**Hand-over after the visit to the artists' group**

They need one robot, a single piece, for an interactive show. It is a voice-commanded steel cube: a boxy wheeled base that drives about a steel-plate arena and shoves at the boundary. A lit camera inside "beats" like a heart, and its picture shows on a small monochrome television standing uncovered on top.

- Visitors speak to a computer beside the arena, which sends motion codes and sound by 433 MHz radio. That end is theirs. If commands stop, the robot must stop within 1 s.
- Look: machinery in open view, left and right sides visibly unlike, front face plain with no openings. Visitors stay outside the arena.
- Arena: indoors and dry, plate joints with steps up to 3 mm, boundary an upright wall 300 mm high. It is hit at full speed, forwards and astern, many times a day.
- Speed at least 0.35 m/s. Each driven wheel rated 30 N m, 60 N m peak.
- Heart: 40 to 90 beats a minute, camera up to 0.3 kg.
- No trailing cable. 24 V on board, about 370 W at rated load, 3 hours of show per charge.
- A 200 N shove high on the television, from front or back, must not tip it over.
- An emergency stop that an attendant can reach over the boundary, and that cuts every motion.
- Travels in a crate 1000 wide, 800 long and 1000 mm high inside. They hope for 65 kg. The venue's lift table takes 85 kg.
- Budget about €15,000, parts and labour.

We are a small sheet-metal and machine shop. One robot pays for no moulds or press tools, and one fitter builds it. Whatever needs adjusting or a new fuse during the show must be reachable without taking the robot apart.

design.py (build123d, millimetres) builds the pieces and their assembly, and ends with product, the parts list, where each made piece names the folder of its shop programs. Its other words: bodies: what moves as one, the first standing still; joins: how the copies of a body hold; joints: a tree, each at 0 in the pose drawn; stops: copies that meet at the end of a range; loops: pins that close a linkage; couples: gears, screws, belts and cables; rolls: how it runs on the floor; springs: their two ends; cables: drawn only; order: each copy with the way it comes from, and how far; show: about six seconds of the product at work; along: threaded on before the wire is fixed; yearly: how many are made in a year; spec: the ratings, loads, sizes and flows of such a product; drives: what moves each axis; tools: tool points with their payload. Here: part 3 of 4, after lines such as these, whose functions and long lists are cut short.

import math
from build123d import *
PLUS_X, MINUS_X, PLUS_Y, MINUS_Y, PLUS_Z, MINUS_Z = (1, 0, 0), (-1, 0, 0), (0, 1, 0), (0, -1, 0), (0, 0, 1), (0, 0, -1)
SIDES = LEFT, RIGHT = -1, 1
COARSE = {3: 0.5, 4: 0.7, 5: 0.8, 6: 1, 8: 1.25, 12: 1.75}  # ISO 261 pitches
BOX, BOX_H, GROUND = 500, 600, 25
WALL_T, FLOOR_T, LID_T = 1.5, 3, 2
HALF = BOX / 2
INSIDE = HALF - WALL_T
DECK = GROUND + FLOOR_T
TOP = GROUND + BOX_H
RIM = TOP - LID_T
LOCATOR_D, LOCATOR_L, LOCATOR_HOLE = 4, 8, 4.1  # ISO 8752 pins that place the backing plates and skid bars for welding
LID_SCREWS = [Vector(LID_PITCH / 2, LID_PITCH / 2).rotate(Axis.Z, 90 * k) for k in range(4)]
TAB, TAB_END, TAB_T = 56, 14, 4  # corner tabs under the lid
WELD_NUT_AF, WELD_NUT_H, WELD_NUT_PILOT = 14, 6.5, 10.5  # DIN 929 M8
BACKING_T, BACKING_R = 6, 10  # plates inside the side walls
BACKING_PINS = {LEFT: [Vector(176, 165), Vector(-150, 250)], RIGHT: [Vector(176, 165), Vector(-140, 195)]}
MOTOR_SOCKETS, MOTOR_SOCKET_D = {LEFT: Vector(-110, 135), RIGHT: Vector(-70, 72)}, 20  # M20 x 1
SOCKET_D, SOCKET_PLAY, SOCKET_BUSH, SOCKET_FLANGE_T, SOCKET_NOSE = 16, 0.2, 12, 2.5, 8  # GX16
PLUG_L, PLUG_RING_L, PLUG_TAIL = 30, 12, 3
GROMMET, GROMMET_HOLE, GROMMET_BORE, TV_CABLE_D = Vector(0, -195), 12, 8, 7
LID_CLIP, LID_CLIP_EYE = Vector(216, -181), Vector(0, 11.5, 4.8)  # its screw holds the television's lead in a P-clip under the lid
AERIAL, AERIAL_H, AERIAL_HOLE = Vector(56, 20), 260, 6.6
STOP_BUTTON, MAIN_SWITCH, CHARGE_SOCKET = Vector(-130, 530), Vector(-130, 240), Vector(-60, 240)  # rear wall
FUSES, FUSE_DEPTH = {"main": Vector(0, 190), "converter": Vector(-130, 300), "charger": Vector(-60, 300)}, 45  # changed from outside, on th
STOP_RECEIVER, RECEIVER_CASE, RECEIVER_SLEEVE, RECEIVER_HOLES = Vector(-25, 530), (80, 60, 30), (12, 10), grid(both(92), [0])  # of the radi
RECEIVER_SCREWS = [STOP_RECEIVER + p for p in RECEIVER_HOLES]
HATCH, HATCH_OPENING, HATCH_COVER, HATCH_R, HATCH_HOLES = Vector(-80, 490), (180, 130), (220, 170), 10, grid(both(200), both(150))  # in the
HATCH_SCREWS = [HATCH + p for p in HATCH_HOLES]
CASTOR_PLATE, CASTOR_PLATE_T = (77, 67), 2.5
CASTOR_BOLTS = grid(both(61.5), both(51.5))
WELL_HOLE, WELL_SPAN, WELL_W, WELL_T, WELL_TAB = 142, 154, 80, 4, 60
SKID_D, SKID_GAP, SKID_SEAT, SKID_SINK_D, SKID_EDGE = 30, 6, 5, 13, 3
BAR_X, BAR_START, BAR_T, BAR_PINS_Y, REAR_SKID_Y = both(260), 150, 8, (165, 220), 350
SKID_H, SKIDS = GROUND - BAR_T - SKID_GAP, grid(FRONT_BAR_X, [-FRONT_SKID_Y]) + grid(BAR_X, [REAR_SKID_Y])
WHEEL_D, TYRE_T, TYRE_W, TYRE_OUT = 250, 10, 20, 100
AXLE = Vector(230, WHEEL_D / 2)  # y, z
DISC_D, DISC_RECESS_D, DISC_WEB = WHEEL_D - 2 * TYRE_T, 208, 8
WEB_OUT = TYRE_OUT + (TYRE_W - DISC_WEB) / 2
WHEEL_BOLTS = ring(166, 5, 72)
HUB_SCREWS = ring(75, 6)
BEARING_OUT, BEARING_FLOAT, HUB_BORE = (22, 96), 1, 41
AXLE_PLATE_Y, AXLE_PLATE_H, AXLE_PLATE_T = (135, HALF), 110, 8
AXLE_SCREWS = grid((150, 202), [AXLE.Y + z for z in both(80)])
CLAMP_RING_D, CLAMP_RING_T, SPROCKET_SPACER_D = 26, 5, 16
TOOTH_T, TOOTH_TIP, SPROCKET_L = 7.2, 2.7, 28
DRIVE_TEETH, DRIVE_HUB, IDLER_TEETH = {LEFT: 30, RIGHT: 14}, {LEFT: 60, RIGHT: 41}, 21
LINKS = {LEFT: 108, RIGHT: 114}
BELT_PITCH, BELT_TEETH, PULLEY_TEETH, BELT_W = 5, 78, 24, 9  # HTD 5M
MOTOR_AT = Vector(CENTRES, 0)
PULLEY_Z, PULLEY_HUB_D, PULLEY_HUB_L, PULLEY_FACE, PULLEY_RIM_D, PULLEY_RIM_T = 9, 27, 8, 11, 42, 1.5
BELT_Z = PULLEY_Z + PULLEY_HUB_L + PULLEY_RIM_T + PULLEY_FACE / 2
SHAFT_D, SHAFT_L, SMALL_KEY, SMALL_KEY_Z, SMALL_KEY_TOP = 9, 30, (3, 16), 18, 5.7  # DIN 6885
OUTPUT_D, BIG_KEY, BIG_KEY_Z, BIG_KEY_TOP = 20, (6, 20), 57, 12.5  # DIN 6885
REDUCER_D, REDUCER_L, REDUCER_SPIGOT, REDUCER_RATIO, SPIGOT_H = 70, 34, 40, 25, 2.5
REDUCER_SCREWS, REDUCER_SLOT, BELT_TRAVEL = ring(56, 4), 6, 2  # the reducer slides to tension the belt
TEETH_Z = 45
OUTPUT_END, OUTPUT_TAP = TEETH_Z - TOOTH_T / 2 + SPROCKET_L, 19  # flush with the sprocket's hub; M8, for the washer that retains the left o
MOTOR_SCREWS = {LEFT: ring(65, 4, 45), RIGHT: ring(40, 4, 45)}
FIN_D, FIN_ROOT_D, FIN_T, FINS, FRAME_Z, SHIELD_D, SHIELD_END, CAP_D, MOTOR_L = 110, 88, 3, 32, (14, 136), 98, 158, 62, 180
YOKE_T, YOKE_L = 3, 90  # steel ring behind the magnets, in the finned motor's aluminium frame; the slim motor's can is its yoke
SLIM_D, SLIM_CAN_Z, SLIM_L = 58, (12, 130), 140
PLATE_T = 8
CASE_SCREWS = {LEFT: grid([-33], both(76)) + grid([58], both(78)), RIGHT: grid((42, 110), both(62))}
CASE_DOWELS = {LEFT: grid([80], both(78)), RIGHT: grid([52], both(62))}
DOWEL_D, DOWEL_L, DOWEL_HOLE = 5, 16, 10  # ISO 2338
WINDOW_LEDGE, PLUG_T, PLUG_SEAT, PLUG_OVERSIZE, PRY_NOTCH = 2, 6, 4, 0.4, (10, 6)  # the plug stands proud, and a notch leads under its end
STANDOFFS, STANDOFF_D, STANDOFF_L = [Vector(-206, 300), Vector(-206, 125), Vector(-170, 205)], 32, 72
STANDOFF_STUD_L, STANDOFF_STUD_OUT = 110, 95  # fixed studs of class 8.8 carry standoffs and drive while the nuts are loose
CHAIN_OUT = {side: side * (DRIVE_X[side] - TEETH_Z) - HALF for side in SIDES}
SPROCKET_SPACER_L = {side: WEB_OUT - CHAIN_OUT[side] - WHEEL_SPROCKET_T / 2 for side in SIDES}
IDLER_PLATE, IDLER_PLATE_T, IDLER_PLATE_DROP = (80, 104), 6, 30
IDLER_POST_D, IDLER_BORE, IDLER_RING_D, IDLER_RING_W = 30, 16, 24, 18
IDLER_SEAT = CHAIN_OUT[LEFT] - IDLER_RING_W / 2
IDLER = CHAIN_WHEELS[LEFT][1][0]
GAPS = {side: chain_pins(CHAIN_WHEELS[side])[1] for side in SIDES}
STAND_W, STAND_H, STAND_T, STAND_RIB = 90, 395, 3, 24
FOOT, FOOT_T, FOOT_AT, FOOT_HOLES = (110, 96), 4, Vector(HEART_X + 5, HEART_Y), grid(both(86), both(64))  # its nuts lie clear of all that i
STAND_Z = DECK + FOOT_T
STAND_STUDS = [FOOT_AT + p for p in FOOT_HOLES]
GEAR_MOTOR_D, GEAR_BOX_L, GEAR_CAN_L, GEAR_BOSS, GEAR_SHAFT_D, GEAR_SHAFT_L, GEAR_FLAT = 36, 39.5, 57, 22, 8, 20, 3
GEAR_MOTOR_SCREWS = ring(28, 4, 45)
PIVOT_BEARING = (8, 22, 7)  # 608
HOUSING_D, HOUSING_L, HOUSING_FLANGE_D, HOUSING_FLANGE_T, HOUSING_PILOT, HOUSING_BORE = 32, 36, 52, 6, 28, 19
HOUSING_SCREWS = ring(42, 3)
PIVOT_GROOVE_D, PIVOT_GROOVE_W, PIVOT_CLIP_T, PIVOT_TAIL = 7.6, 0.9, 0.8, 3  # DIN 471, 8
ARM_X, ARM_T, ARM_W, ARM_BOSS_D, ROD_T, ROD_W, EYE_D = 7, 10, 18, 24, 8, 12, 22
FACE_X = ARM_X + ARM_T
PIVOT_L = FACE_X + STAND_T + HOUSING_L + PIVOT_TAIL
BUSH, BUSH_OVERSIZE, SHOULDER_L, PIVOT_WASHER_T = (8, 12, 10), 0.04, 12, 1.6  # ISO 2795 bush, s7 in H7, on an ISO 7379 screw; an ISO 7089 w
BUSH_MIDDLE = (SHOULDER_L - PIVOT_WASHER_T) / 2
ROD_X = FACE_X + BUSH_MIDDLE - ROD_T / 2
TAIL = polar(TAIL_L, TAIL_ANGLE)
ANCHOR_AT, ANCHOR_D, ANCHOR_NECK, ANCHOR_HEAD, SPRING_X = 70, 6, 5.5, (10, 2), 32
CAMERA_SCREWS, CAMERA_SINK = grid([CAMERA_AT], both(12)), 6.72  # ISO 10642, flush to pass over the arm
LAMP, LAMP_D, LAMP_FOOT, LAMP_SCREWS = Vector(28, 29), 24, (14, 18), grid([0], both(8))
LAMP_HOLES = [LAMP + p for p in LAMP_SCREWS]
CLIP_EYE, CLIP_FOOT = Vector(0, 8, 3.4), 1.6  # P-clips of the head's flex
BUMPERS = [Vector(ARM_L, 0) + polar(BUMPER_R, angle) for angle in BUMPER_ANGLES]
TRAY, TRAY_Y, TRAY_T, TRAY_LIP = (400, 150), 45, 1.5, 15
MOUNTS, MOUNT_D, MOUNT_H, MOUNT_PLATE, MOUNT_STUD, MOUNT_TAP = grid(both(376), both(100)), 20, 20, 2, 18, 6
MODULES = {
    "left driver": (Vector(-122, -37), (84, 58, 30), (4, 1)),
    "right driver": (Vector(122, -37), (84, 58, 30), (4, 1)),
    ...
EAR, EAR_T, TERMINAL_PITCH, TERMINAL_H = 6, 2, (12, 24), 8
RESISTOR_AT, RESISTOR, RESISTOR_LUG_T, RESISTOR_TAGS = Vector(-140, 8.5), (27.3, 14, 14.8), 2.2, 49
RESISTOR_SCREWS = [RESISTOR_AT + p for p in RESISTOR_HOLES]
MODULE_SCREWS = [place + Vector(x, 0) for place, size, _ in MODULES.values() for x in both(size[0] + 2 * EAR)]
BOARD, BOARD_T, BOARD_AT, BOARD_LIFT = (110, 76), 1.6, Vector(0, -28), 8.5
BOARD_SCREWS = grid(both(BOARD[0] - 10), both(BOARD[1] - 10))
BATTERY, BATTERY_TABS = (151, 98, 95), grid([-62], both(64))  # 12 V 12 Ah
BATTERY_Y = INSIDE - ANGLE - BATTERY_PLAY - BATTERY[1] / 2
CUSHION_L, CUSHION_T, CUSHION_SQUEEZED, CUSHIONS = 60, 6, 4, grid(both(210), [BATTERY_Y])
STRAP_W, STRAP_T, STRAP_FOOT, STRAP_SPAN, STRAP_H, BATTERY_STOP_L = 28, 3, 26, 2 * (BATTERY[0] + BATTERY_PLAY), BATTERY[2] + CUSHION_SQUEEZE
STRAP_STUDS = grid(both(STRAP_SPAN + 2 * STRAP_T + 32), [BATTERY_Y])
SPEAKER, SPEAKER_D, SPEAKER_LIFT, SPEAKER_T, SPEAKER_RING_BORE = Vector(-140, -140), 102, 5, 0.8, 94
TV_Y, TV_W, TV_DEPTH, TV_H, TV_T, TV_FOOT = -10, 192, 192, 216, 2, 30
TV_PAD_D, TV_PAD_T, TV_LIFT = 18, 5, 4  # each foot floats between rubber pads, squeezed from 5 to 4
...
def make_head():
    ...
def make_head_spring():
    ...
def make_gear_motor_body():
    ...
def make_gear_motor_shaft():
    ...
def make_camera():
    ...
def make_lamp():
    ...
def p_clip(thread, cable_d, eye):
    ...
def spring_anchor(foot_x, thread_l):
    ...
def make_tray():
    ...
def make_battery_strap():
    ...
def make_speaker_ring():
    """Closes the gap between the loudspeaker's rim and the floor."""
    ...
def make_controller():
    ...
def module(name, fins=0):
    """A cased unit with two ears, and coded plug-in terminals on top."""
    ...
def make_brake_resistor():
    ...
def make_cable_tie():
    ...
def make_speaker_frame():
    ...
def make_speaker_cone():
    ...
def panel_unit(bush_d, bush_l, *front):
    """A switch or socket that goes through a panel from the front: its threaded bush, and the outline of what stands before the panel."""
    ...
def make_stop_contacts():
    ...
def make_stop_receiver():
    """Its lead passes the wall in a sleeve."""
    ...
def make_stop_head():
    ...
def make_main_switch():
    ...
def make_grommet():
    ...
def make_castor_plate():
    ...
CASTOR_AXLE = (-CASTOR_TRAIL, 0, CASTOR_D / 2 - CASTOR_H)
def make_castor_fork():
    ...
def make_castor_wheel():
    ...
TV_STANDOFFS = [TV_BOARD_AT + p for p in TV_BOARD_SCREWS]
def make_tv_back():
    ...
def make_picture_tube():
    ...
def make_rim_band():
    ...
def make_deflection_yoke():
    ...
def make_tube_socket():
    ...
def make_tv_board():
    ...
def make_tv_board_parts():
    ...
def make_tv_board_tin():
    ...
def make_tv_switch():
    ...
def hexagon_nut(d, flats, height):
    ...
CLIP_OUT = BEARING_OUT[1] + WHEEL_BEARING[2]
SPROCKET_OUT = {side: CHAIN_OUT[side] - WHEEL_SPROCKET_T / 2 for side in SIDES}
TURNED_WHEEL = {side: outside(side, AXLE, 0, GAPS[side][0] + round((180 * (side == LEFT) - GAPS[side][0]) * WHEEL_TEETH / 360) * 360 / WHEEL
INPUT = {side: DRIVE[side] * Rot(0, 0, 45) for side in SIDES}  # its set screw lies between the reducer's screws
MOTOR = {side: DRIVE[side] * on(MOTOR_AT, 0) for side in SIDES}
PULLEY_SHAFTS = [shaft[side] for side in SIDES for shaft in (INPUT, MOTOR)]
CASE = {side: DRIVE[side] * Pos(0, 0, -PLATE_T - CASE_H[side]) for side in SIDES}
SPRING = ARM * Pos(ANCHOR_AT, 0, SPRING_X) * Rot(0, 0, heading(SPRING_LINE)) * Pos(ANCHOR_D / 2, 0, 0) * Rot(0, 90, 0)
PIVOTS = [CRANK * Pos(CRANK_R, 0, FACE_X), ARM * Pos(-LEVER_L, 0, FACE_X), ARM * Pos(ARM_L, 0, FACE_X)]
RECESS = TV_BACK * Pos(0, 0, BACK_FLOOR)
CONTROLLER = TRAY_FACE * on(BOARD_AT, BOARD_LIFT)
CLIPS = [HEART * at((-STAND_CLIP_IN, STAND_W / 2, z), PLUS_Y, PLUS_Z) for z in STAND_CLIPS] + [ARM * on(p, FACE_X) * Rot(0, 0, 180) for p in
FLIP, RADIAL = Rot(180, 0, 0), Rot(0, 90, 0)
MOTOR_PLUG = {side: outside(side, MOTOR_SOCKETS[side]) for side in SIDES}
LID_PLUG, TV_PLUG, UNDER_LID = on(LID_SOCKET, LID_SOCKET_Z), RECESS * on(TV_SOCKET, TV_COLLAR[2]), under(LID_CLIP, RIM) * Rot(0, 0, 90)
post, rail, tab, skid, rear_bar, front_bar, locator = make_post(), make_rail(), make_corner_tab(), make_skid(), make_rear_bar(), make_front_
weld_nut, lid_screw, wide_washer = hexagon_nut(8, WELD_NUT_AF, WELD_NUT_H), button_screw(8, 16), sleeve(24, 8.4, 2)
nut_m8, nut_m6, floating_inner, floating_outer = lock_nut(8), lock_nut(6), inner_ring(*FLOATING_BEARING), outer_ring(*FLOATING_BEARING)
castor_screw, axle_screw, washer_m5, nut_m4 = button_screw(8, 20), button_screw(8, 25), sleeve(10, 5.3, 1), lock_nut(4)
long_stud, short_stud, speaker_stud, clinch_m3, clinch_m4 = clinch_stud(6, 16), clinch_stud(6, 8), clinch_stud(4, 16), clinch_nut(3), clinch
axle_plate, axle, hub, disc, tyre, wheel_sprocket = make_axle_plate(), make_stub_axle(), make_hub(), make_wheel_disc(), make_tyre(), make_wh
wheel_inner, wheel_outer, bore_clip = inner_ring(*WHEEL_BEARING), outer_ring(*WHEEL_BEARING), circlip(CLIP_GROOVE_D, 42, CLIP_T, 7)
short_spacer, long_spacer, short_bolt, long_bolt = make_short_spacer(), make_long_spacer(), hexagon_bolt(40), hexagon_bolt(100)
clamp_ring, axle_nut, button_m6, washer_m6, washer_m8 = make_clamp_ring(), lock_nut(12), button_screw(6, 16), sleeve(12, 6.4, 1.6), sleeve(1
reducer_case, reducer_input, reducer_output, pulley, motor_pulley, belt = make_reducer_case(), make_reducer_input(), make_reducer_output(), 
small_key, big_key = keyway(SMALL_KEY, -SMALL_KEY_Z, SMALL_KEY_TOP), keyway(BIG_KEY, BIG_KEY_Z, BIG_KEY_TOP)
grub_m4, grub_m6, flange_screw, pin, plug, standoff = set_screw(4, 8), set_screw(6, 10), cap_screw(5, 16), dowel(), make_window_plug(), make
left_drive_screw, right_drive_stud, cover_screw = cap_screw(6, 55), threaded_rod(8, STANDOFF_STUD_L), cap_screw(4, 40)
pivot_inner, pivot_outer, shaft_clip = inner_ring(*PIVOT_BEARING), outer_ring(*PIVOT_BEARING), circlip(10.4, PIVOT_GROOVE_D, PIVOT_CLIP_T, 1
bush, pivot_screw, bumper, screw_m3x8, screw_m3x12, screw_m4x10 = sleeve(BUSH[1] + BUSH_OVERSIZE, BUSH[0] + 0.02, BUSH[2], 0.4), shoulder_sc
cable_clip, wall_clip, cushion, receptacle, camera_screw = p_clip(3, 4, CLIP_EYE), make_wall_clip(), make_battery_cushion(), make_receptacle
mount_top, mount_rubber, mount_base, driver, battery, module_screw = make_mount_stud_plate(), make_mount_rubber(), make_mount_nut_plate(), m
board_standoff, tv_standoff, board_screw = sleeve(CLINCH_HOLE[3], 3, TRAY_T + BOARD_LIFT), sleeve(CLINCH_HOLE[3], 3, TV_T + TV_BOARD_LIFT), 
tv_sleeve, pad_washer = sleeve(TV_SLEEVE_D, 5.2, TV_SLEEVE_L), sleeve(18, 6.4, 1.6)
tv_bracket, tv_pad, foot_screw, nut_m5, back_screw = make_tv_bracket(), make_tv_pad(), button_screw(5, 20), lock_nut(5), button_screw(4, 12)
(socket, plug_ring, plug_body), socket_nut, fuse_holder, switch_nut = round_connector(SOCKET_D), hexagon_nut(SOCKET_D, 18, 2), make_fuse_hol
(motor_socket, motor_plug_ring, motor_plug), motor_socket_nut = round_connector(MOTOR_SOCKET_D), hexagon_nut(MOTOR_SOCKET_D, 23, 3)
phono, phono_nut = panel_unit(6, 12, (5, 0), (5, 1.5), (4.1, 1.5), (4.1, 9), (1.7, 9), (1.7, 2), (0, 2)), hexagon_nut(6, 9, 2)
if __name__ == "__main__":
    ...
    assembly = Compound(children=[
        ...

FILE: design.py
        *[on(p, RIM - TAB_T) * turn * tab for p, turn in zip(LID_SCREWS, QUARTERS)],  # Corner tab
        *[under(p, RIM - TAB_T) * weld_nut for p in LID_SCREWS],  # Weld nut
        across(-HALF, Vector()) * make_left_wall(),  # Left wall-1
        *[outside(LEFT, p, -WALL_T) * FLIP * clinch_m4 for p in HATCH_SCREWS],  # Hatch nut
        outside(LEFT, HATCH) * make_hatch_cover(),  # Hatch cover-1
        *[outside(LEFT, p, WALL_T) * module_screw for p in HATCH_SCREWS],  # Hatch screw
        across(INSIDE, Vector()) * make_right_wall(),  # Right wall-1
        across(-INSIDE, Vector()) * make_left_backing_plate(),  # Left backing plate-1
        across(INSIDE - BACKING_T, Vector()) * make_right_backing_plate(),  # Right backing plate-1
        *[outside(side, p, -WALL_T - BACKING_T) * FLIP * weld_nut for side in SIDES for p in WALL_SCREWS[side][8]],  # Backing nut
        *[outside(side, p) * FLIP * locator for side in SIDES for p in BACKING_PINS[side]],  # Backing pin
        at((0, -INSIDE, 0), MINUS_Y) * make_front_wall(),  # Front wall-1
        at((0, HALF, 0), MINUS_Y) * make_rear_wall(),  # Rear wall-1
        *[place * wall_clip for places in ON_WALL.values() for place in places],  # Wall clip
        Pos(0, 0, RIM) * make_lid(),  # Lid-1
        *[on(p, TOP) * wide_washer for p in LID_SCREWS],  # Lid washer
        *[on(p, TOP + 2) * lid_screw for p in LID_SCREWS],  # Lid screw
        *[under(p, GROUND - BAR_T) * skid for p in SKIDS],  # Skid
        *[under(p, GROUND - BAR_T - SKID_SEAT) * washer_m6 for p in SKIDS],  # Skid washer
        *[under(p, GROUND - BAR_T - SKID_SEAT - 1.6) * button_m6 for p in SKIDS],  # Skid screw
        CASTOR * make_castor_plate(),  # Castor plate-1
        CASTOR * make_castor_fork(),  # Castor fork-1
        CASTOR * at(CASTOR_AXLE, PLUS_Y) * make_castor_wheel(),  # Castor wheel-1
        *[CASTOR * on(p, WELL_T) * castor_screw for p in CASTOR_BOLTS],  # Castor screw
        *[CASTOR * under(p, -CASTOR_PLATE_T) * nut_m8 for p in CASTOR_BOLTS],  # Castor nut
        *[MOTOR_PLUG[side] * motor_socket for side in SIDES],  # Motor socket
        *[MOTOR_PLUG[side] * under(Vector(), -WALL_T) * motor_socket_nut for side in SIDES],  # Motor socket nut
        *[MOTOR_PLUG[side] * Pos(0, 0, SOCKET_FLANGE_T) * motor_plug_ring for side in SIDES],  # Motor plug ring
        *[MOTOR_PLUG[side] * Pos(0, 0, PLUG_L) * motor_plug for side in SIDES],  # Motor plug
        *[outside(side, AXLE) * axle_plate for side in SIDES],  # Axle plate
        *[outside(side, AXLE) * axle for side in SIDES],  # Stub axle
        *[outside(side, p, AXLE_PLATE_T) * axle_screw for side in SIDES for p in AXLE_SCREWS],  # Axle screw
        *[TURNED_WHEEL[side] * hub for side in SIDES],  # Hub
        *[WHEEL[side] * Pos(0, 0, BEARING_OUT[0]) * floating_inner for side in SIDES],  # Floating bearing inner ring
        *[WHEEL[side] * Pos(0, 0, BEARING_OUT[0]) * floating_outer for side in SIDES],  # Floating bearing outer ring
        *[WHEEL[side] * Pos(0, 0, BEARING_OUT[1]) * wheel_inner for side in SIDES],  # Wheel bearing inner ring
        *[WHEEL[side] * Pos(0, 0, BEARING_OUT[1]) * wheel_outer for side in SIDES],  # Wheel bearing outer ring
        *[WHEEL[side] * Pos(0, 0, CLIP_OUT) * bore_clip for side in SIDES],  # Bore circlip
        *[WHEEL[side] * Pos(0, 0, CLIP_OUT) * clamp_ring for side in SIDES],  # Clamp ring
        *[WHEEL[side] * Pos(0, 0, CLIP_OUT + CLAMP_RING_T) * axle_nut for side in SIDES],  # Axle nut
        *[TURNED_WHEEL[side] * Pos(0, 0, TYRE_OUT) * disc for side in SIDES],  # Wheel disc
        *[TURNED_WHEEL[side] * Pos(0, 0, TYRE_OUT) * tyre for side in SIDES],  # Tyre
        *[TURNED_WHEEL[side] * on(p, WEB_OUT + DISC_WEB) * button_m6 for side in SIDES for p in HUB_SCREWS],  # Hub screw
        *[TURNED_WHEEL[side] * Pos(0, 0, SPROCKET_OUT[side]) * wheel_sprocket for side in SIDES],  # Wheel sprocket
        *[TURNED_WHEEL[LEFT] * on(p, WEB_OUT - SPROCKET_SPACER_L[LEFT]) * short_spacer for p in WHEEL_BOLTS],  # Short spacer
        *[TURNED_WHEEL[RIGHT] * on(p, WEB_OUT - SPROCKET_SPACER_L[RIGHT]) * long_spacer for p in WHEEL_BOLTS],  # Long spacer
        *[TURNED_WHEEL[LEFT] * on(p, WEB_OUT + DISC_WEB) * short_bolt for p in WHEEL_BOLTS],  # Short wheel bolt
        *[TURNED_WHEEL[RIGHT] * on(p, WEB_OUT + DISC_WEB) * long_bolt for p in WHEEL_BOLTS],  # Long wheel bolt
        *[TURNED_WHEEL[side] * under(p, SPROCKET_OUT[side]) * nut_m8 for side in SIDES for p in WHEEL_BOLTS],  # Wheel nut
        DRIVE[LEFT] * Pos(0, 0, -PLATE_T) * make_left_drive_plate(),  # Left drive plate-1
        DRIVE[RIGHT] * Pos(0, 0, -PLATE_T) * make_right_drive_plate(),  # Right drive plate-1
        CASE[LEFT] * make_left_belt_case(),  # Left belt case-1
        CASE[RIGHT] * make_right_belt_case(),  # Right belt case-1
        *[CASE[side] * window_place(side) * Pos(0, 0, -PLUG_SEAT) * plug for side in SIDES],  # Window plug
        *[DRIVE[side] * on(p, -DOWEL_L) * pin for side in SIDES for p in CASE_DOWELS[side]],  # Dowel
        *[DRIVE[LEFT] * on(p, 0) * left_drive_screw for p in CASE_SCREWS[LEFT]],  # Left drive screw
        *[CASE[RIGHT] * under(p, 0) * cover_screw for p in CASE_SCREWS[RIGHT]],  # Case screw
        *[outside(RIGHT, p, STANDOFF_STUD_OUT) * right_drive_stud for p in STANDOFFS],  # Right drive stud
        *[outside(RIGHT, p) * standoff for p in STANDOFFS],  # Standoff
        *[outside(RIGHT, p, STANDOFF_L + PLATE_T) * washer_m8 for p in STANDOFFS],  # Right drive washer
        *[outside(RIGHT, p, STANDOFF_L + PLATE_T + 1.6) * nut_m8 for p in STANDOFFS],  # Right drive nut
        MOTOR[LEFT] * make_finned_motor_frame(),  # Finned motor frame-1
        MOTOR[LEFT] * motor_flange(LEFT, SHIELD_D, FRAME_Z[0]),  # Finned motor flange-1
        MOTOR[LEFT] * make_finned_motor_shield(),  # Finned motor shield-1
        MOTOR[LEFT] * make_finned_motor_cap(),  # Finned motor cap-1
        MOTOR[LEFT] * make_finned_motor_bolts(),  # Finned motor tie bolts-1
        MOTOR[LEFT] * motor_insides(FIN_ROOT_D - 10, 58, *FRAME_Z, magnets=4, yoke=YOKE_T),  # Finned motor stator-1
        MOTOR[LEFT] * armature(57, *FRAME_Z),  # Finned motor armature-1
        MOTOR[RIGHT] * make_slim_motor_can(),  # Slim motor can-1
        MOTOR[RIGHT] * motor_flange(RIGHT, SLIM_D, SLIM_CAN_Z[0]),  # Slim motor flange-1
        MOTOR[RIGHT] * make_slim_motor_cap(),  # Slim motor cap-1
        MOTOR[RIGHT] * motor_insides(SLIM_D - 6, 40, *SLIM_CAN_Z),  # Slim motor stator-1
        MOTOR[RIGHT] * armature(39, *SLIM_CAN_Z),  # Slim motor armature-1
        *[MOTOR[side] * under(p, -PLATE_T) * flange_screw for side in SIDES for p in MOTOR_SCREWS[side]],  # Motor screw
        *[DRIVE[side] * reducer_case for side in SIDES],  # Reducer case
        *[INPUT[side] * reducer_input for side in SIDES],  # Reducer input
        *[OUTPUT[side] * reducer_output for side in SIDES],  # Reducer output
        *[DRIVE[side] * under(p, -PLATE_T) * washer_m5 for side in SIDES for p in REDUCER_SCREWS],  # Reducer washer
        *[DRIVE[side] * under(p, -PLATE_T - 1) * flange_screw for side in SIDES for p in REDUCER_SCREWS],  # Reducer screw
        *[place * small_key for place in PULLEY_SHAFTS],  # Pulley key
        *[INPUT[side] * under(Vector(), -PULLEY_Z) * pulley for side in SIDES],  # Pulley
        *[MOTOR[side] * under(Vector(), -PULLEY_Z) * motor_pulley for side in SIDES],  # Motor pulley
        *[place * Pos(SMALL_KEY_TOP + 8, 0, -PULLEY_Z - PULLEY_HUB_L / 2) * RADIAL * grub_m4 for place in PULLEY_SHAFTS],  # Pulley set screw
        *[DRIVE[side] * on(MOTOR_AT / 2, -BELT_Z) * belt for side in SIDES],  # Belt
        *[OUTPUT[side] * big_key for side in SIDES],  # Sprocket key
        OUTPUT[LEFT] * Pos(0, 0, TEETH_Z) * drive_sprocket(LEFT),  # Left drive sprocket-1
        OUTPUT[RIGHT] * Pos(0, 0, TEETH_Z) * drive_sprocket(RIGHT),  # Right drive sprocket-1
        *[OUTPUT[side] * Pos(BIG_KEY_TOP + 10, 0, TEETH_Z + SPROCKET_L / 2) * RADIAL * grub_m6 for side in SIDES],  # Sprocket set screw
        OUTPUT[LEFT] * Pos(0, 0, OUTPUT_END) * wide_washer,  # Sprocket washer-1
        OUTPUT[LEFT] * Pos(0, 0, OUTPUT_END + 2) * lid_screw,  # Sprocket screw-1
        across(-HALF - IDLER_PLATE_T, IDLER) * make_idler_plate(),  # Idler plate-1
        outside(LEFT, IDLER) * make_idler_post(),  # Idler post-1
        *[outside(LEFT, p, IDLER_PLATE_T) * washer_m6 for p in IDLER_SCREWS],  # Idler plate washer
        *[outside(LEFT, p, IDLER_PLATE_T + 1.6) * button_m6 for p in IDLER_SCREWS],  # Idler plate screw
        outside(LEFT, IDLER, IDLER_SEAT) * sleeve(IDLER_RING_D, IDLER_BORE, IDLER_RING_W),  # Idler inner ring-1
        outside(LEFT, IDLER, CHAIN_OUT[LEFT], GAPS[LEFT][1]) * make_idler_sprocket(),  # Idler sprocket-1
        outside(LEFT, IDLER, IDLER_SEAT + IDLER_RING_W) * wide_washer,  # Idler washer-1
        outside(LEFT, IDLER, IDLER_SEAT + IDLER_RING_W + 2) * lid_screw,  # Idler screw-1
        across(-HALF - CHAIN_OUT[LEFT], Vector()) * roller_chain(LEFT),  # Left chain-1
        across(HALF + CHAIN_OUT[RIGHT], Vector()) * roller_chain(RIGHT),  # Right chain-1
        on(FOOT_AT, DECK) * make_stand_foot(),  # Stand foot-1
        HEART * at((0, 0, STAND_Z), MINUS_X, PLUS_Z) * make_heart_stand(),  # Heart stand-1
        *[on(p, STAND_Z) * nut_m6 for p in STAND_STUDS],  # Stand nut
        GEAR_MOTOR * make_gear_motor_body(),  # Heart motor-1
        CRANK * Pos(0, 0, -STAND_T) * make_gear_motor_shaft(),  # Heart motor shaft-1
        *[GEAR_MOTOR * on(p, STAND_T) * screw_m3x8 for p in GEAR_MOTOR_SCREWS],  # Heart motor screw
        CRANK * Pos(0, 0, ARM_X) * make_crank(),  # Crank-1
        CRANK * at((0, GEAR_FLAT + 8, ARM_X + ARM_T / 2), PLUS_Y) * grub_m4,  # Crank set screw-1
        HOUSING * make_pivot_housing(),  # Pivot housing-1
        *[HOUSING * under(p, -STAND_T) * screw_m4x10 for p in HOUSING_SCREWS],  # Housing screw
        *[HOUSING * Pos(0, 0, z) * pivot_inner for z in (-SPIGOT_H, HOUSING_L - PIVOT_BEARING[2])],  # Pivot bearing inner ring
        *[HOUSING * Pos(0, 0, z) * pivot_outer for z in (-SPIGOT_H, HOUSING_L - PIVOT_BEARING[2])],  # Pivot bearing outer ring
        ARM * Pos(0, 0, FACE_X - PIVOT_L) * make_pivot_shaft(),  # Pivot shaft-1
        *[ARM * Pos(0, 0, FACE_X - PIVOT_L + z + (PIVOT_GROOVE_W - PIVOT_CLIP_T) / 2) * shaft_clip for z in PIVOT_GROOVES],  # Shaft circlip
        ARM * Pos(0, 0, ARM_X) * make_arm(),  # Arm-1
        ARM * at((0, PIVOT_BEARING[0] / 2 + 8, ARM_X + ARM_T / 2), PLUS_Y) * grub_m4,  # Arm set screw-1
        ROD * Pos(0, 0, ROD_X) * make_connecting_rod(),  # Connecting rod-1
        *[place * Pos(0, 0, BUSH_MIDDLE - BUSH[2] / 2) * bush for place in PIVOTS],  # Bush
        *[place * Pos(0, 0, SHOULDER_L - PIVOT_WASHER_T) * washer_m8 for place in PIVOTS],  # Pivot washer
        *[place * pivot_screw for place in PIVOTS],  # Shoulder screw
        *[ARM * on(p, FACE_X) * bumper for p in BUMPERS],  # Head stop
        HEAD * Pos(0, 0, ROD_X) * make_head(),  # Head-1
        ARM * Pos(ANCHOR_AT, 0, FACE_X) * spring_anchor(FACE_X, 8),  # Arm spring anchor-1
        HEAD * on(TAIL, ROD_X + ROD_T) * spring_anchor(ROD_X + ROD_T, 6),  # Head spring anchor-1
        SPRING * make_head_spring(),  # Head spring-1
        HEAD * Pos(0, 0, ROD_X + ROD_T) * make_camera(),  # Camera-1
        *[HEAD * under(p, ROD_X) * camera_screw for p in CAMERA_SCREWS],  # Camera screw
        HEAD * on(LAMP, ROD_X + ROD_T) * make_lamp(),  # Lamp-1
        *[HEAD * under(p, ROD_X) * screw_m3x12 for p in LAMP_HOLES],  # Lamp screw
        *[place * cable_clip for place in CLIPS],  # Cable clip
        *[place * Pos(0, 0, CLIP_FOOT) * screw_m3x8 for place in CLIPS],  # Clip screw
        *[under(p, DECK + MOUNT_H) * mount_base for p in MOUNT_STUDS],  # Mount base
        *[under(p, DECK + MOUNT_H) * mount_top for p in MOUNT_STUDS],  # Mount top
        *[under(p, DECK + MOUNT_H) * mount_rubber for p in MOUNT_STUDS],  # Mount rubber
        TRAY_FACE * Pos(0, 0, -TRAY_T) * make_tray(),  # Tray-1
        *[TRAY_FACE * on(p, 0) * nut_m6 for p in MOUNTS],  # Tray nut
        *[TRAY_FACE * under(p, -TRAY_T) * clinch_m4 for p in MODULE_SCREWS],  # Module nut
        *[TRAY_FACE * under(p, -TRAY_T) * clinch_m3 for p in RESISTOR_SCREWS],  # Resistor nut
        TRAY_FACE * on(RESISTOR_AT, 0) * make_brake_resistor(),  # Brake resistor-1
        *[TRAY_FACE * on(p, RESISTOR_LUG_T) * screw_m3x8 for p in RESISTOR_SCREWS],  # Resistor screw
        *[TRAY_FACE * on(MODULES[name][0], 0) * driver for name in ("left driver", "right driver")],  # Motor driver
        TRAY_FACE * on(MODULES["inlet"][0], 0) * module("inlet"),  # Tray inlet-1
        TRAY_FACE * on(MODULES["contactor"][0], 0) * module("contactor"),  # Contactor-1
        TRAY_FACE * on(MODULES["converter"][0], 0) * module("converter", 6),  # Converter-1
        TRAY_FACE * on(MODULES["amplifier"][0], 0) * module("amplifier", 5),  # Amplifier-1
        TRAY_FACE * on(MODULES["radio"][0], 0) * module("radio"),  # Radio-1
        *[TRAY_FACE * on(p, EAR_T) * module_screw for p in MODULE_SCREWS],  # Module screw
        *[CONTROLLER * on(p, -BOARD_LIFT - TRAY_T) * board_standoff for p in BOARD_SCREWS],  # Board standoff
        CONTROLLER * make_controller(),  # Controller-1
        *[CONTROLLER * on(p, BOARD_T) * board_screw for p in BOARD_SCREWS],  # Board screw
        *[place * battery for place in BATTERIES],  # Battery
        *[place * on(p, BATTERY[2]) * receptacle for place in BATTERIES for p in BATTERY_TABS],  # Battery receptacle
        Pos(0, BATTERY_Y, DECK) * make_battery_strap(),  # Battery strap-1

        *[on(p, DECK + STRAP_H - CUSHION_T) * cushion for p in CUSHIONS],  # Battery cushion
        *[on(p, DECK + STRAP_T) * nut_m6 for p in STRAP_STUDS],  # Strap nut
        on(SPEAKER, DECK) * make_speaker_ring(),  # Speaker ring-1
        on(SPEAKER, DECK + SPEAKER_LIFT) * make_speaker_frame(),  # Speaker frame-1
        on(SPEAKER, DECK + SPEAKER_LIFT) * make_speaker_cone(),  # Speaker cone-1
        *[on(p, DECK + SPEAKER_LIFT + SPEAKER_T) * nut_m4 for p in SPEAKER_STUDS],  # Speaker nut
        rear(STOP_BUTTON) * panel_unit(22, 13, (14.7, 0), (14.7, 11), (9.1, 11), (9.1, 4), (0, 4)),  # Stop button body-1
        rear(STOP_BUTTON) * make_stop_head(),  # Stop button head-1
        rear(STOP_BUTTON, -WALL_T) * FLIP * hexagon_nut(22, 27, 6),  # Stop button nut-1
        rear(STOP_BUTTON) * make_stop_contacts(),  # Stop button contacts-1
        rear(STOP_RECEIVER) * make_stop_receiver(),  # Stop receiver-1
        *[rear(p, EAR_T) * back_screw for p in RECEIVER_SCREWS],  # Receiver screw
        *[rear(p, -WALL_T) * FLIP * nut_m4 for p in RECEIVER_SCREWS],  # Receiver nut
        rear(MAIN_SWITCH) * make_main_switch(),  # Main switch-1
        rear(MAIN_SWITCH, -WALL_T) * FLIP * switch_nut,  # Main switch nut-1
        rear(FUSES["main"]) * fuse_holder,  # Main fuse holder-1
        *[rear(FUSES[name]) * fuse_holder for name in ("converter", "charger")],  # Fuse holder
        *[rear(p, -WALL_T) * FLIP * switch_nut for p in FUSES.values()],  # Fuse holder nut
        rear(CHARGE_SOCKET) * socket,  # Charge socket-1
        rear(CHARGE_SOCKET, -WALL_T) * FLIP * socket_nut,  # Charge socket nut-1
        LID_PLUG * socket,  # Lid socket-1
        LID_PLUG * under(Vector(), -TAB_T) * socket_nut,  # Lid socket nut-1
        LID_PLUG * Pos(0, 0, SOCKET_FLANGE_T) * plug_ring,  # Lid plug ring-1
        LID_PLUG * Pos(0, 0, PLUG_L) * plug_body,  # Lid plug-1
        UNDER_LID * p_clip(4, TV_CABLE_D, LID_CLIP_EYE),  # Lid clip-1
        on(LID_CLIP, TOP) * sleeve(12, 4.3, 1),  # Lid clip washer-1
        on(LID_CLIP, TOP + 1) * back_screw,  # Lid clip screw-1
        UNDER_LID * Pos(0, 0, CLIP_FOOT) * nut_m4,  # Lid clip nut-1
        on(GROMMET, TOP) * make_grommet(),  # Grommet-1
        under(GROMMET, RIM - 2) * make_cable_tie(),  # Cable tie-1
        on(AERIAL, TOP) * panel_unit(6, 10, (7, 0), (7, 8), (4.5, 14), (3.5, AERIAL_H - 2), (2, AERIAL_H), (0, AERIAL_H)),  # Aerial-1
        under(AERIAL, RIM) * hexagon_nut(6, 10, 3),  # Aerial nut-1
        *[on(p, TOP + z + (TV_LIFT - TV_PAD_T) / 2) * tv_pad for z in (0, TV_LIFT + TV_T) for p in TV_FEET],  # TV pad
        *[on(p, TOP) * tv_sleeve for p in TV_FEET],  # TV sleeve
        *[TV_BRACKET[side] * tv_bracket for side in SIDES],  # TV bracket
        *[face * under(Vector(way * p.X, p.Y), -TV_T) * clinch_m4 for side in SIDES for face, way in ((TUBE, -1), (TV_BACK, 1)) for p in TV_EARS if p.X * side > 0],  # TV tab nut
        *[on(p, TOP + TV_SLEEVE_L) * pad_washer for p in TV_FEET],  # TV foot washer
        *[on(p, TOP + TV_SLEEVE_L + 1.6) * foot_screw for p in TV_FEET],  # TV foot screw
        *[under(p, RIM) * nut_m5 for p in TV_FEET],  # TV foot nut
        TUBE * make_picture_tube(),  # Picture tube-1
        TUBE * make_rim_band(),  # Rim band-1
        TUBE * make_deflection_yoke(),  # Deflection yoke-1
        TUBE * make_tube_socket(),  # Tube socket-1
        *[TUBE * on(p, TV_T) * module_screw for p in TV_EARS],  # Tube screw
        *[TV_BRACKET[LEFT] * under(p, TV_T) * tv_standoff for p in TV_STANDOFFS],  # TV standoff
        CHASSIS * make_tv_board(),  # TV board-1
        CHASSIS * make_tv_board_parts(),  # TV board parts-1
        CHASSIS * make_tv_board_tin(),  # TV board screening-1
        *[CHASSIS * under(p, -BOARD_T) * board_screw for p in TV_BOARD_SCREWS],  # TV board screw
        TV_BACK * make_tv_back(),  # TV back-1
        *[TV_BACK * on(p, BACK_T - BACK_SINK) * back_screw for p in TV_EARS],  # TV back screw
        RECESS * on(TV_SOCKET, 0) * sleeve(*TV_COLLAR),  # TV socket collar-1
        TV_PLUG * socket,  # TV socket-1
        TV_BACK * under(TV_SOCKET, 0) * socket_nut,  # TV socket nut-1
        TV_PLUG * Pos(0, 0, SOCKET_FLANGE_T) * plug_ring,  # TV plug ring-1
        TV_PLUG * Pos(0, 0, PLUG_L) * plug_body,  # TV plug-1
        RECESS * on(TV_KNOB, 0) * panel_unit(7, 12, (10, 0), (9, 12), (8, 13), (0, 13)),  # TV brightness control-1
        TV_BACK * under(TV_KNOB, 0) * hexagon_nut(7, 10, 2),  # TV brightness nut-1
        RECESS * on(TV_SWITCH, 0) * make_tv_switch(),  # TV switch-1
        TV_BACK * under(TV_SWITCH, 0) * hexagon_nut(12, 14, 2.5),  # TV switch nut-1
        *[RECESS * on(p, 0) * phono for p in TV_PHONOS],  # Phono socket
        *[TV_BACK * under(p, 0) * phono_nut for p in TV_PHONOS],  # Phono nut
    ])


# ======== Product

DARK, BLACK, ZINC, PALE = "#3a3b3d paint", "#232324 paint", "zinc steel", "#d8d8d6 paint"
S235, S355, FREE_CUTTING, ALUMINIUM = "mild steel S235", "structural steel S355", "free-cutting steel 11SMnPb30", "aluminium 6061-T6"
NAMES = {LEFT: "left", RIGHT: "right"}
FINNED_MOTOR = "permanent-magnet dc motor, finned frame with IEC 56 B14 flange and long shaft 9 x 30, 24 V 120 W 1400 rpm, 0.82 N m, 6.5 A"
SLIM_MOTOR = "permanent-magnet dc motor, 58 mm, 24 V 120 W 3000 rpm, 0.38 N m, 6.5 A"
REDUCER_UNIT = f"planetary reducer {REDUCER_D} mm, {REDUCER_RATIO}:1, keyed shafts {SHAFT_D} and {OUTPUT_D} mm, output tapped M8, 40 N m"
HEART_MOTOR = "planetary gear motor 36 mm, 51:1, 12 V 2 A, 110 rpm, 1.5 N m"
CASTOR_UNIT = "plate swivel castor, 75 mm polyurethane wheel, 100 high, 75 kg"
IDLER_UNIT = f"idler sprocket 08B-1, {IDLER_TEETH} teeth, with sealed ball bearing, bore {IDLER_BORE}"
STOP_UNIT = "latching mushroom emergency stop button for a 22 mm hole, 2 NC contacts"
TUBE_UNIT = "9 inch monochrome picture tube with rim band, deflection yoke and socket"
CHASSIS_UNIT = "monitor chassis board for a 9 inch tube, composite video, 12 V 12 W"
SPEAKER_UNIT = "4 inch loudspeaker, 8 ohm, 15 W"
MOUNT_UNIT = "rubber buffer mount 20 x 20 M6, stud 18 mm and tapped hole"
PLUG_UNIT = "round cable plug with screwed ring, M16, 4 poles, 5 A"
SOCKET_UNIT = "round panel socket, M16, 4 poles, 5 A"
MOTOR_PLUG_UNIT = "keyed round cable plug with screwed ring, M20, 2 poles, 25 A"
CHARGE_UNIT = "round panel socket for the charger, M16, 2 poles, 7 A"
WHEEL_TORQUE, WHEEL_SPEED = 30, 186  # N m and degrees a second: 45:1 on the left, 96:1 on the right, 83% efficient


def made(material, finish):
    return {"material": material, "finish": finish}


def bought(name, material, finish, grams, *threads):
    return {"bought": name, "material": material, "finish": finish, "grams": grams, **({"threads": list(threads)} if threads else {})}


def standard(name, finish=ZINC):
    return {"bought": name, "finish": finish}


def thread(d, start, end, pitch=None, male=False):
    return {"male": male, "d": d, "pitch": pitch or COARSE[d], "from": list(start), "to": list(end)}


def tapped(d, points, z0, z1):
    return [thread(d, (p.X, p.Y, z0), (p.X, p.Y, z1)) for p in points]


def bush_thread(d, pitch, length):
    return thread(d, (0, 0, 0), (0, 0, -length), pitch, True)


def screwed_socket(name, d, grams):
    return bought(name, "zinc alloy", "nickel", grams, bush_thread(d, 1, SOCKET_BUSH), thread(d, (0, 0, SOCKET_FLANGE_T), (0, 0, SOCKET_NOSE), 1, True))


def screwed_ring(name, d, grams):
    return bought(name, "zinc alloy", "#6f7072 paint", grams, thread(d, (0, 0, 0), (0, 0, SOCKET_NOSE - SOCKET_FLANGE_T), 1))


def panel_nut(d, pitch, height, grams):
    return bought(f"thin panel nut M{d}x{pitch}", "brass", "nickel", grams, thread(d, (0, 0, 0), (0, 0, height), pitch))


def copies(name, last, first=1):
    return [f"{name}-{k}" for k in range(first, last + 1)]


def of(side, name, each=1):
    """The copies of a piece on one side, the left ones being counted first."""
    return copies(name, each) if side == LEFT else copies(name, 2 * each, each + 1)


MADE = {
    **{name: made(S235, DARK) for name in ("Floor", "Post", "Rail", "Battery stop", "Castor well", "Rear bar", "Front bar", "Hatch cover", "Corner tab", "Socket tab", "Left wall", "Right wall", "Front wall", "Rear wall", "Left backing plate", "Right backing plate", "Heart stand", "Stand foot", "Battery strap")},
    "Lid": made(S235, "#55565a paint"),
    "Skid": made("PA6", "black plastic"),
    **{name: made(S235, DARK) for name in ("Axle plate", "Idler plate", "TV bracket")},
    **{name: made(S355, DARK) for name in ("Stub axle", "Idler post")},
    **{name: made(ALUMINIUM, BLACK) for name in ("Hub", "Wheel disc", "Standoff", "Short spacer", "Long spacer")},
    "Tyre": made("rubber", "black rubber"),
    "Wheel sprocket": made("steel C45", "blackened steel"),
    **{name: made(ALUMINIUM, "aluminium") for name in ("Left drive plate", "Right drive plate", "Left belt case", "Right belt case", "Pivot housing", "Crank", "Connecting rod", "Arm", "Head")},
    **{name: made("rubber", "black rubber") for name in ("Window plug", "TV pad")},
    "Clamp ring": made(FREE_CUTTING, "blackened steel"),
    "Pivot shaft": made(FREE_CUTTING, "steel"),
    "Head spring": made("spring steel", "steel"),
    "Tray": made("galvanised steel DX51D", ZINC),
    "Controller": made("FR4", "green"),
    **{name: made("ABS", "#262627 plastic") for name in ("TV back", "Speaker ring")},
    "Battery cushion": made("foam", "black rubber"),
}
BOUGHT = {
    **{name: bought("hexagon weld nut DIN 929 M8", "mild steel", DARK, 5.5, thread(8, (0, 0, 0), (0, 0, WELD_NUT_H))) for name in ("Weld nut", "Backing nut")},
    **{name: bought(f"slotted spring pin ISO 8752 {LOCATOR_D} x {LOCATOR_L}, heavy duty", "spring steel", DARK, 0.5) for name in ("Backing pin", "Bar pin", "Front bar pin")},
    "Floor stud": standard("STUD M6x16"),
    "Mount stud": standard("STUD M6x8"),  # enters 5 of the 6 that the mount allows
    "Speaker stud": standard("STUD M4x16"),
    "Wall clip": bought("self-adhesive nylon clip 19 x 19 for cables to 7 mm", "PA6", "white plastic", 1.2),
    **{name: bought("large or penny washer ISO7093 M8, 24 x 2, zinc steel", "steel", ZINC, 6.2) for name in ("Lid washer", "Idler washer", "Sprocket washer")},
    **{name: standard("ISO7380 M8x16") for name in ("Lid screw", "Idler screw", "Sprocket screw")},
    "Castor screw": standard("ISO7380 M8x20"),
    "Axle screw": standard("ISO7380 M8x25"),
    "Skid washer": standard("ISO7089 M6"),
    "Skid screw": standard("ISO7380 M6x16"),
    **{name: standard("ISO10511 M6") for name in ("Stand nut", "Tray nut", "Strap nut")},
    "Castor plate": bought(CASTOR_UNIT, ZINC, ZINC, 153),
    "Castor fork": bought(CASTOR_UNIT, ZINC, ZINC, 194),
    "Castor wheel": bought(CASTOR_UNIT, "polyurethane", "grey plastic", 87),
    **{name: standard("ISO10511 M8") for name in ("Castor nut", "Wheel nut", "Right drive nut")},
    "Motor socket": screwed_socket("keyed round panel socket, M20, 2 poles, 25 A", MOTOR_SOCKET_D, 20),
    "Motor socket nut": panel_nut(MOTOR_SOCKET_D, 1, 3, 3.5),
    "Motor plug ring": screwed_ring(MOTOR_PLUG_UNIT, MOTOR_SOCKET_D, 7),
    "Motor plug": bought(MOTOR_PLUG_UNIT, "zinc alloy", "black plastic", 22),
    **{f"{name} bearing {race} ring": standard(f"BEARING {number}", "steel") for name, number in (("Wheel", 6204), ("Floating", 6005)) for race in ("inner", "outer")},
    "Bore circlip": {**bought("retaining ring DIN 472 for a 47 bore", "spring steel", "blackened steel", 6.5), "flexible": True},
    "Axle nut": standard("ISO10511 M12", "blackened steel"),
    **{name: standard("ISO7380 M6x16", "blackened steel") for name in ("Hub screw", "Idler plate screw")},
    "Short wheel bolt": standard("ISO4017 M8x40"),
    "Long wheel bolt": standard("ISO4017 M8x100"),
    "Dowel": standard(f"ISO2338 {DOWEL_D}x{DOWEL_L}", "steel"),
    "Left drive screw": standard("ISO4762 M6x55", "blackened steel"),
    "Case screw": standard("ISO4762 M4x40", "blackened steel"),
    "Right drive washer": standard("ISO7089 M8"),
    "Right drive stud": standard(f"ROD M8x{STANDOFF_STUD_L}"),
    "Finned motor frame": bought(FINNED_MOTOR, "aluminium", "#858688 paint", 760),
    "Finned motor flange": bought(FINNED_MOTOR, "aluminium", "#c4c4c2 paint", 280, *tapped(5, MOTOR_SCREWS[LEFT], 0, 10)),
    "Finned motor shield": bought(FINNED_MOTOR, "aluminium", PALE, 310),
    "Finned motor cap": bought(FINNED_MOTOR, "PA6", "#303031 plastic", 25),
    "Finned motor tie bolts": bought(FINNED_MOTOR, "steel", "blackened steel", 80),
    "Finned motor stator": bought(FINNED_MOTOR, "ferrite and steel", "dark grey paint", 850),
    "Finned motor armature": bought(FINNED_MOTOR, "steel and copper", "copper", 1350),
    "Slim motor can": bought(SLIM_MOTOR, "steel", "#48494b paint", 470),
    "Slim motor flange": bought(SLIM_MOTOR, "aluminium", "#48494b paint", 75, *tapped(5, MOTOR_SCREWS[RIGHT], 0, 10)),
    "Slim motor cap": bought(SLIM_MOTOR, "aluminium", "aluminium", 65),
    "Slim motor stator": bought(SLIM_MOTOR, "ferrite and steel", "dark grey paint", 280),
    "Slim motor armature": bought(SLIM_MOTOR, "steel and copper", "copper", 620),
    **{name: standard("ISO4762 M5x16") for name in ("Motor screw", "Reducer screw")},
    "Reducer washer": standard("ISO7089 M5"),
    "Reducer case": bought(REDUCER_UNIT, "steel", BLACK, 560, *tapped(5, REDUCER_SCREWS, 0, 10)),
    "Reducer input": bought(REDUCER_UNIT, "hardened steel", "steel", 32),
    "Reducer output": bought(REDUCER_UNIT, "hardened steel", "steel", 310, *tapped(8, [Vector()], OUTPUT_END, OUTPUT_END - OUTPUT_TAP)),
    "Pulley key": bought("feather key 3 x 3 x 16, round ends, DIN 6885", "steel C45", "steel", 1.1),
    **{name: bought(f"timing pulley HTD 5M, {PULLEY_TEETH} teeth, {BELT_W} mm belt, {flanges}, bore {SHAFT_D}, keyway 3", "aluminium", "aluminium", grams, thread(4, (PULLEY_HUB_D / 2, 0, PULLEY_HUB_L / 2), (SMALL_KEY_TOP, 0, PULLEY_HUB_L / 2)))
       for name, flanges, grams in (("Pulley", "two flanges", 46), ("Motor pulley", "no flanges", 38))},
    **{name: standard("ISO4026 M4x8", "blackened steel") for name in ("Pulley set screw", "Crank set screw", "Arm set screw")},
    "Belt": bought(f"timing belt HTD 5M, {BELT_W} wide, endless, {BELT_TEETH * BELT_PITCH} long, {BELT_TEETH} teeth", "rubber", "black rubber", 14),
    "Sprocket key": bought("feather key 6 x 6 x 20, round ends, DIN 6885", "steel C45", "steel", 5.3),
    **{f"{NAMES[side].capitalize()} drive sprocket": bought(f"sprocket 08B-1, {DRIVE_TEETH[side]} teeth, bore {OUTPUT_D}, keyway 6", "steel C45", finish, grams, thread(6, (DRIVE_HUB[side] / 2, 0, SPROCKET_L / 2), (BIG_KEY_TOP, 0, SPROCKET_L / 2)))
       for side, finish, grams in ((LEFT, "#57585a paint", 990), (RIGHT, "blackened steel", 280))},
    "Sprocket set screw": standard("ISO4026 M6x10"),
    "Idler plate washer": standard("ISO7089 M6", "blackened steel"),
    "Idler inner ring": bought(IDLER_UNIT, "bearing steel", "steel", 35),
    "Idler sprocket": bought(IDLER_UNIT, "steel C45", "blackened steel", 310),
    **{f"{NAMES[side].capitalize()} chain": bought(f"roller chain 08B-1, simplex, {LINKS[side]} pitches", "steel", "blackened steel", round(8.9 * LINKS[side])) for side in SIDES},
    "Heart motor": bought(HEART_MOTOR, "steel and zinc", "steel", 397, *tapped(3, GEAR_MOTOR_SCREWS, 0, -7)),
    "Heart motor shaft": bought(HEART_MOTOR, "steel C45", "steel", 11),
    **{name: standard("ISO4762 M3x8") for name in ("Heart motor screw", "Clip screw", "Resistor screw")},
    "Housing screw": standard("ISO4762 M4x10"),
    **{f"Pivot bearing {race} ring": standard("BEARING 608", "steel") for race in ("inner", "outer")},
    "Shaft circlip": {**bought("retaining ring DIN 471 for an 8 shaft", "spring steel", "blackened steel", 0.2), "flexible": True},
    "Bush": bought("sintered bronze bush 8 x 12 x 10", "sintered bronze", "bronze", 4.2),
    "Pivot washer": standard("ISO7089 M8"),
    "Shoulder screw": bought("shoulder screw 8 x 12, M6, ISO 7379, 12.9", "alloy steel 12.9", "blackened steel", 11.9, thread(6, (0, 0, -2.6), (0, 0, -11), male=True)),
    "Head stop": bought("rubber buffer 10 x 8, one stud M4 x 8", "rubber", "black rubber", 2, bush_thread(4, 0.7, 8)),
    "Arm spring anchor": bought("spring anchor post with head, 6 x 20, M4", "steel", "blackened steel", 5, bush_thread(4, 0.7, 8)),
    "Head spring anchor": bought("spring anchor post with head, 6 x 11, M4", "steel", "blackened steel", 3, bush_thread(4, 0.7, 6)),
    "Camera": bought("miniature monochrome video camera 26 x 26, M12 lens, composite output, 12 V 1.2 W", "aluminium", BLACK, 45, *tapped(3, CAMERA_SCREWS, 0, 6)),
    "Camera screw": standard("ISO10642 M3x12"),
    "Lamp screw": standard("ISO4762 M3x12"),
    "Lamp": bought("miniature spotlight, 24 mm aluminium housing with two M3 holes, 12 V 1 W", "aluminium", "aluminium", 30, *tapped(3, LAMP_SCREWS, 0, 6)),
    "Cable clip": bought("nylon P-clip for 4 mm cable, M3 hole", "PA6", "white plastic", 0.4),
    "Mount base": bought(MOUNT_UNIT, ZINC, ZINC, 5.8, thread(6, (0, 0, MOUNT_H), (0, 0, MOUNT_H - MOUNT_TAP))),
    "Mount top": bought(MOUNT_UNIT, ZINC, ZINC, 8.6, bush_thread(6, 1, MOUNT_STUD)),
    "Mount rubber": bought(MOUNT_UNIT, "rubber", "black rubber", 5.6),
    "Motor driver": bought("H-bridge dc motor driver with heat sink, 24 V, 20 A, current limit 13 A, PWM and direction inputs, current output", "aluminium", BLACK, 160),
    "Tray inlet": bought("keyed power socket on a foot, with its plug, 3 poles, 45 A", "PA6", "black plastic", 50),
    "Contactor": bought("dc changeover contactor 24 V 60 A, coil 12 V 0.25 A", "PA6", "black plastic", 110),
    "Brake resistor": bought("aluminium-clad wire-wound resistor 1 ohm 25 W", "aluminium", "aluminium", 14),
    "Converter": bought("dc converter 24 V to 12 V, 8 A, with short-circuit cut-off and low-battery cut-off at 22 V", "aluminium", "aluminium", 110),
    "Amplifier": bought("audio amplifier module 12 V, 10 W into 8 ohm", "aluminium", BLACK, 60),
    "Radio": bought("radio receiver module for serial data and sound, 5 V 60 mA", "tin plate", ZINC, 30),
    **{name: standard("ISO7380 M4x8") for name in ("Module screw", "Tube screw", "Hatch screw")},
    **{name: standard("CLINCH M4") for name in ("Module nut", "TV tab nut", "Hatch nut")},
    "Resistor nut": standard("CLINCH M3"),
    "Board standoff": standard("STANDOFF M3x10"),
    **{name: standard("ISO4762 M3x6") for name in ("Board screw", "TV board screw")},
    "Battery": bought("sealed lead-acid battery 12 V 12 Ah, 151 x 98 x 95, 6.3 mm tabs", "ABS and lead", "#2c2c2e plastic", 3400),
    "Battery receptacle": bought("fully insulated flat receptacle 6.3, spring clip for 4 mm2 wire", "PA6 and brass", "yellow plastic", 2),
    **{name: standard("ISO10511 M4") for name in ("Speaker nut", "Lid clip nut", "Receiver nut")},
    "Speaker frame": bought(SPEAKER_UNIT, ZINC, ZINC, 266),
    "Speaker cone": bought(SPEAKER_UNIT, "paper", "black paper", 5.2),
    "Stop button body": bought(STOP_UNIT, "PA6", "yellow plastic", 14, bush_thread(22, 1.5, 13)),
    "Stop button head": bought(STOP_UNIT, "PA6", "red plastic", 14),
    "Stop button nut": bought(STOP_UNIT, "PA6", "grey plastic", 4, thread(22, (0, 0, 0), (0, 0, 6), 1.5)),
    "Stop button contacts": bought(STOP_UNIT, "PA6", "grey plastic", 28),
    "Stop receiver": bought("fail-safe radio emergency stop 2.4 GHz: hand transmitter, and receiver 12 V 50 mA with 2 contacts 5 A that open when the signal fails", "ABS", "yellow plastic", 200),
    "Main switch": bought("battery main switch for a 22 mm hole, 24 V 50 A", "PA6", "black plastic", 70, bush_thread(22, 1.5, 14)),
    **{name: bought(f"panel fuse holder for a 22 mm hole, with 10 x 38 cartridge fuse {amps} A", "PA6", "black plastic", 35, bush_thread(22, 1.5, 14)) for name, amps in (("Main fuse holder", 30), ("Fuse holder", 5))},
    **{name: panel_nut(22, 1.5, 4, 8) for name in ("Main switch nut", "Fuse holder nut")},
    "Charge socket": bought(CHARGE_UNIT, "zinc alloy", "nickel", 12, bush_thread(16, 1, 12)),
    **{name: panel_nut(16, 1, 2, 1.4) for name in ("Charge socket nut", "Lid socket nut", "TV socket nut")},
    "Lid clip": bought("nylon P-clip for 7 mm cable, M4 hole", "PA6", "white plastic", 0.7),
    "Lid clip washer": bought("large or penny washer ISO7093 M4, 12 x 1, zinc steel", "steel", ZINC, 0.8),
    **{name: standard("ISO7380 M4x12") for name in ("Lid clip screw", "Receiver screw")},
    "Grommet": {**bought("rubber grommet for a 12 mm hole, 12 x 8, 2 mm panel", "rubber", "black rubber", 0.9), "flexible": True},
    "Cable tie": bought("nylon cable tie 100 x 2.5, trimmed", "PA6", "black plastic", 0.2),
    "Aerial": bought(f"whip aerial 433 MHz, {AERIAL_H} long, insulated from its M6 bush, with coaxial socket", "brass", PALE, 35, bush_thread(6, 0.75, 10)),
    "Aerial nut": panel_nut(6, 0.75, 3, 1),
    "TV sleeve": bought("round spacer M5 x 10, bore 5.2, outside 8, aluminium", "aluminium", "aluminium", 0.8),
    "TV foot washer": bought("large or penny washer ISO7093 M6, 18 x 1.6, blackened steel", "steel", "blackened steel", 2.8),
    "TV foot screw": standard("ISO7380 M5x20", "blackened steel"),
    "TV foot nut": standard("ISO10511 M5"),
    "Picture tube": bought(TUBE_UNIT, "glass", "#c9cac8 paint", 1500),
    "Rim band": bought(TUBE_UNIT, "steel", ZINC, 240),
    "Deflection yoke": bought(TUBE_UNIT, "ferrite and copper", "#454546 plastic", 260),
    "Tube socket": bought(TUBE_UNIT, "phenolic", "#6a6a68 plastic", 15),
    "TV standoff": standard("STANDOFF M3x6"),
    "TV board": bought(CHASSIS_UNIT, "phenolic laminate", "#8f908c plastic", 70),
    "TV board parts": bought(CHASSIS_UNIT, "plastic and copper", "#4b4b4c plastic", 260),
    "TV board screening": bought(CHASSIS_UNIT, "tin plate", PALE, 25),
    "TV back screw": standard("ISO7380 M4x12", "blackened steel"),
    "TV socket collar": standard("ISO7089 M16"),
    **{name: screwed_socket(SOCKET_UNIT, SOCKET_D, 12) for name in ("TV socket", "Lid socket")},
    **{name: screwed_ring(PLUG_UNIT, SOCKET_D, 5) for name in ("TV plug ring", "Lid plug ring")},
    **{name: bought(PLUG_UNIT, "zinc alloy", "black plastic", 14) for name in ("TV plug", "Lid plug")},
    "TV brightness control": bought("potentiometer 100 k with knob, M7 bush", "plastic and steel", "#4b4b4c plastic", 14, bush_thread(7, 0.75, 12)),
    "TV brightness nut": panel_nut(7, 0.75, 2, 0.6),
    "TV switch": bought("push switch 12 V 3 A, latching, white cap, M12 bush", "PA6", "white plastic", 7, bush_thread(12, 0.75, 16)),
    "TV switch nut": panel_nut(12, 0.75, 2.5, 1),
    "Phono socket": bought("phono panel socket, M6 bush", "brass", "nickel", 4, bush_thread(6, 0.75, 12)),
    "Phono nut": panel_nut(6, 0.75, 2, 0.5),
}

MOTOR_PARTS = {LEFT: [f"Finned motor {part}-1" for part in ("frame", "flange", "shield", "cap", "tie bolts", "stator", "armature")], RIGHT: [f"Slim motor {part}-1" for part in ("can", "flange", "cap", "stator", "armature")]}
SPACERS, BOLTS = {LEFT: copies("Short spacer", 5), RIGHT: copies("Long spacer", 5)}, {LEFT: copies("Short wheel bolt", 5), RIGHT: copies("Long wheel bolt", 5)}
TUBE_PARTS, CHASSIS_PARTS = ["Picture tube-1", "Rim band-1", "Deflection yoke-1", "Tube socket-1"], ["TV board-1", "TV board parts-1", "TV board screening-1"]
OUTER_RINGS = ("Floating bearing outer ring", "Wheel bearing outer ring")
BACKING_NUTS = {LEFT: copies("Backing nut", 4), RIGHT: copies("Backing nut", 11, 5)}
STUDS = [*copies("Floor stud", 6), *copies("Mount stud", 4), *copies("Speaker stud", 4)]
TRAY_NUTS = [*copies("Module nut", len(MODULE_SCREWS)), *copies("Resistor nut", 2), *copies("Board standoff", 4)]
CLIPS_ON = {"Front wall-1": copies("Wall clip", 3), "Rear wall-1": copies("Wall clip", 8, 4)}
WALLS = {"Front wall-1": MINUS_Y, "Right wall-1": PLUS_X, "Rear wall-1": PLUS_Y, "Left wall-1": MINUS_X}


def side_bodies(side):
    name, (pulley, motor_pulley) = NAMES[side], zip(of(side, "Pulley key", 2), of(side, "Pulley") + of(side, "Motor pulley"), of(side, "Pulley set screw", 2))
    wheel = [c for piece, each in (("Hub", 1), *[(race, 1) for race in OUTER_RINGS], ("Bore circlip", 1), ("Wheel disc", 1), ("Tyre", 1), ("Hub screw", 6), ("Wheel sprocket", 1), ("Wheel nut", 5)) for c in of(side, piece, each)]
    return {f"{name} wheel": wheel + SPACERS[side] + BOLTS[side],
            f"{name} output": [*of(side, "Reducer output"), *of(side, "Sprocket key"), f"{name.capitalize()} drive sprocket-1", *of(side, "Sprocket set screw"), *["Sprocket washer-1", "Sprocket screw-1"] * (side == LEFT)],
            f"{name} input": [*of(side, "Reducer input"), *pulley],
            f"{name} rotor": [MOTOR_PARTS[side][-1], *motor_pulley]}


def hinge(name, parent, place, axis=PLUS_X, **more):
    return {"name": name, "type": "hinge", "on": parent, "moves": name, "at": list(spot(place)), "axis": list(axis), **more}


def side_joints(side):
    name = NAMES[side]
    return [hinge(f"{name} wheel", "frame", outside(side, AXLE, sum(BEARING_OUT) / 2)), hinge(f"{name} output", "frame", DRIVE[side]), hinge(f"{name} input", "frame", DRIVE[side]), hinge(f"{name} rotor", "frame", MOTOR[side])]


def side_couples(side):
    name = NAMES[side]
    return [{"follows": f"{name} output", "drive": f"{name} wheel", "between": [f"{name.capitalize()} drive sprocket-1", *of(side, "Wheel sprocket")], "belt": f"{name.capitalize()} chain-1"},
            {"follows": f"{name} input", "drive": f"{name} output", "ratio": REDUCER_RATIO, "between": of(side, "Reducer input") + of(side, "Reducer output"), "unit": True},
            {"follows": f"{name} rotor", "drive": f"{name} input", "between": of(side, "Motor pulley") + of(side, "Pulley"), "belt": of(side, "Belt")[0]}]


def put(names, way, travel=40):
    return {"put": [names] if isinstance(names, str) else list(names), "from": list(way), "travel": travel}


def put_inside(names, off, x, y):
    """For a piece under an overhang: it leaves its place by off along z, steps aside by x and y, and rises out of the box."""
    return {"put": names, "path": [[0, 0, off], [x, y, 0], [0, 0, 620]]}


def group(name, first, *steps):
    return {"group": name, "steps": [{"put": [first] if isinstance(first, str) else first}, *steps]}


def toward(place, x=0, y=0, z=0):
    return tuple(Vector(spot(place, x, y, z)) - place.position)
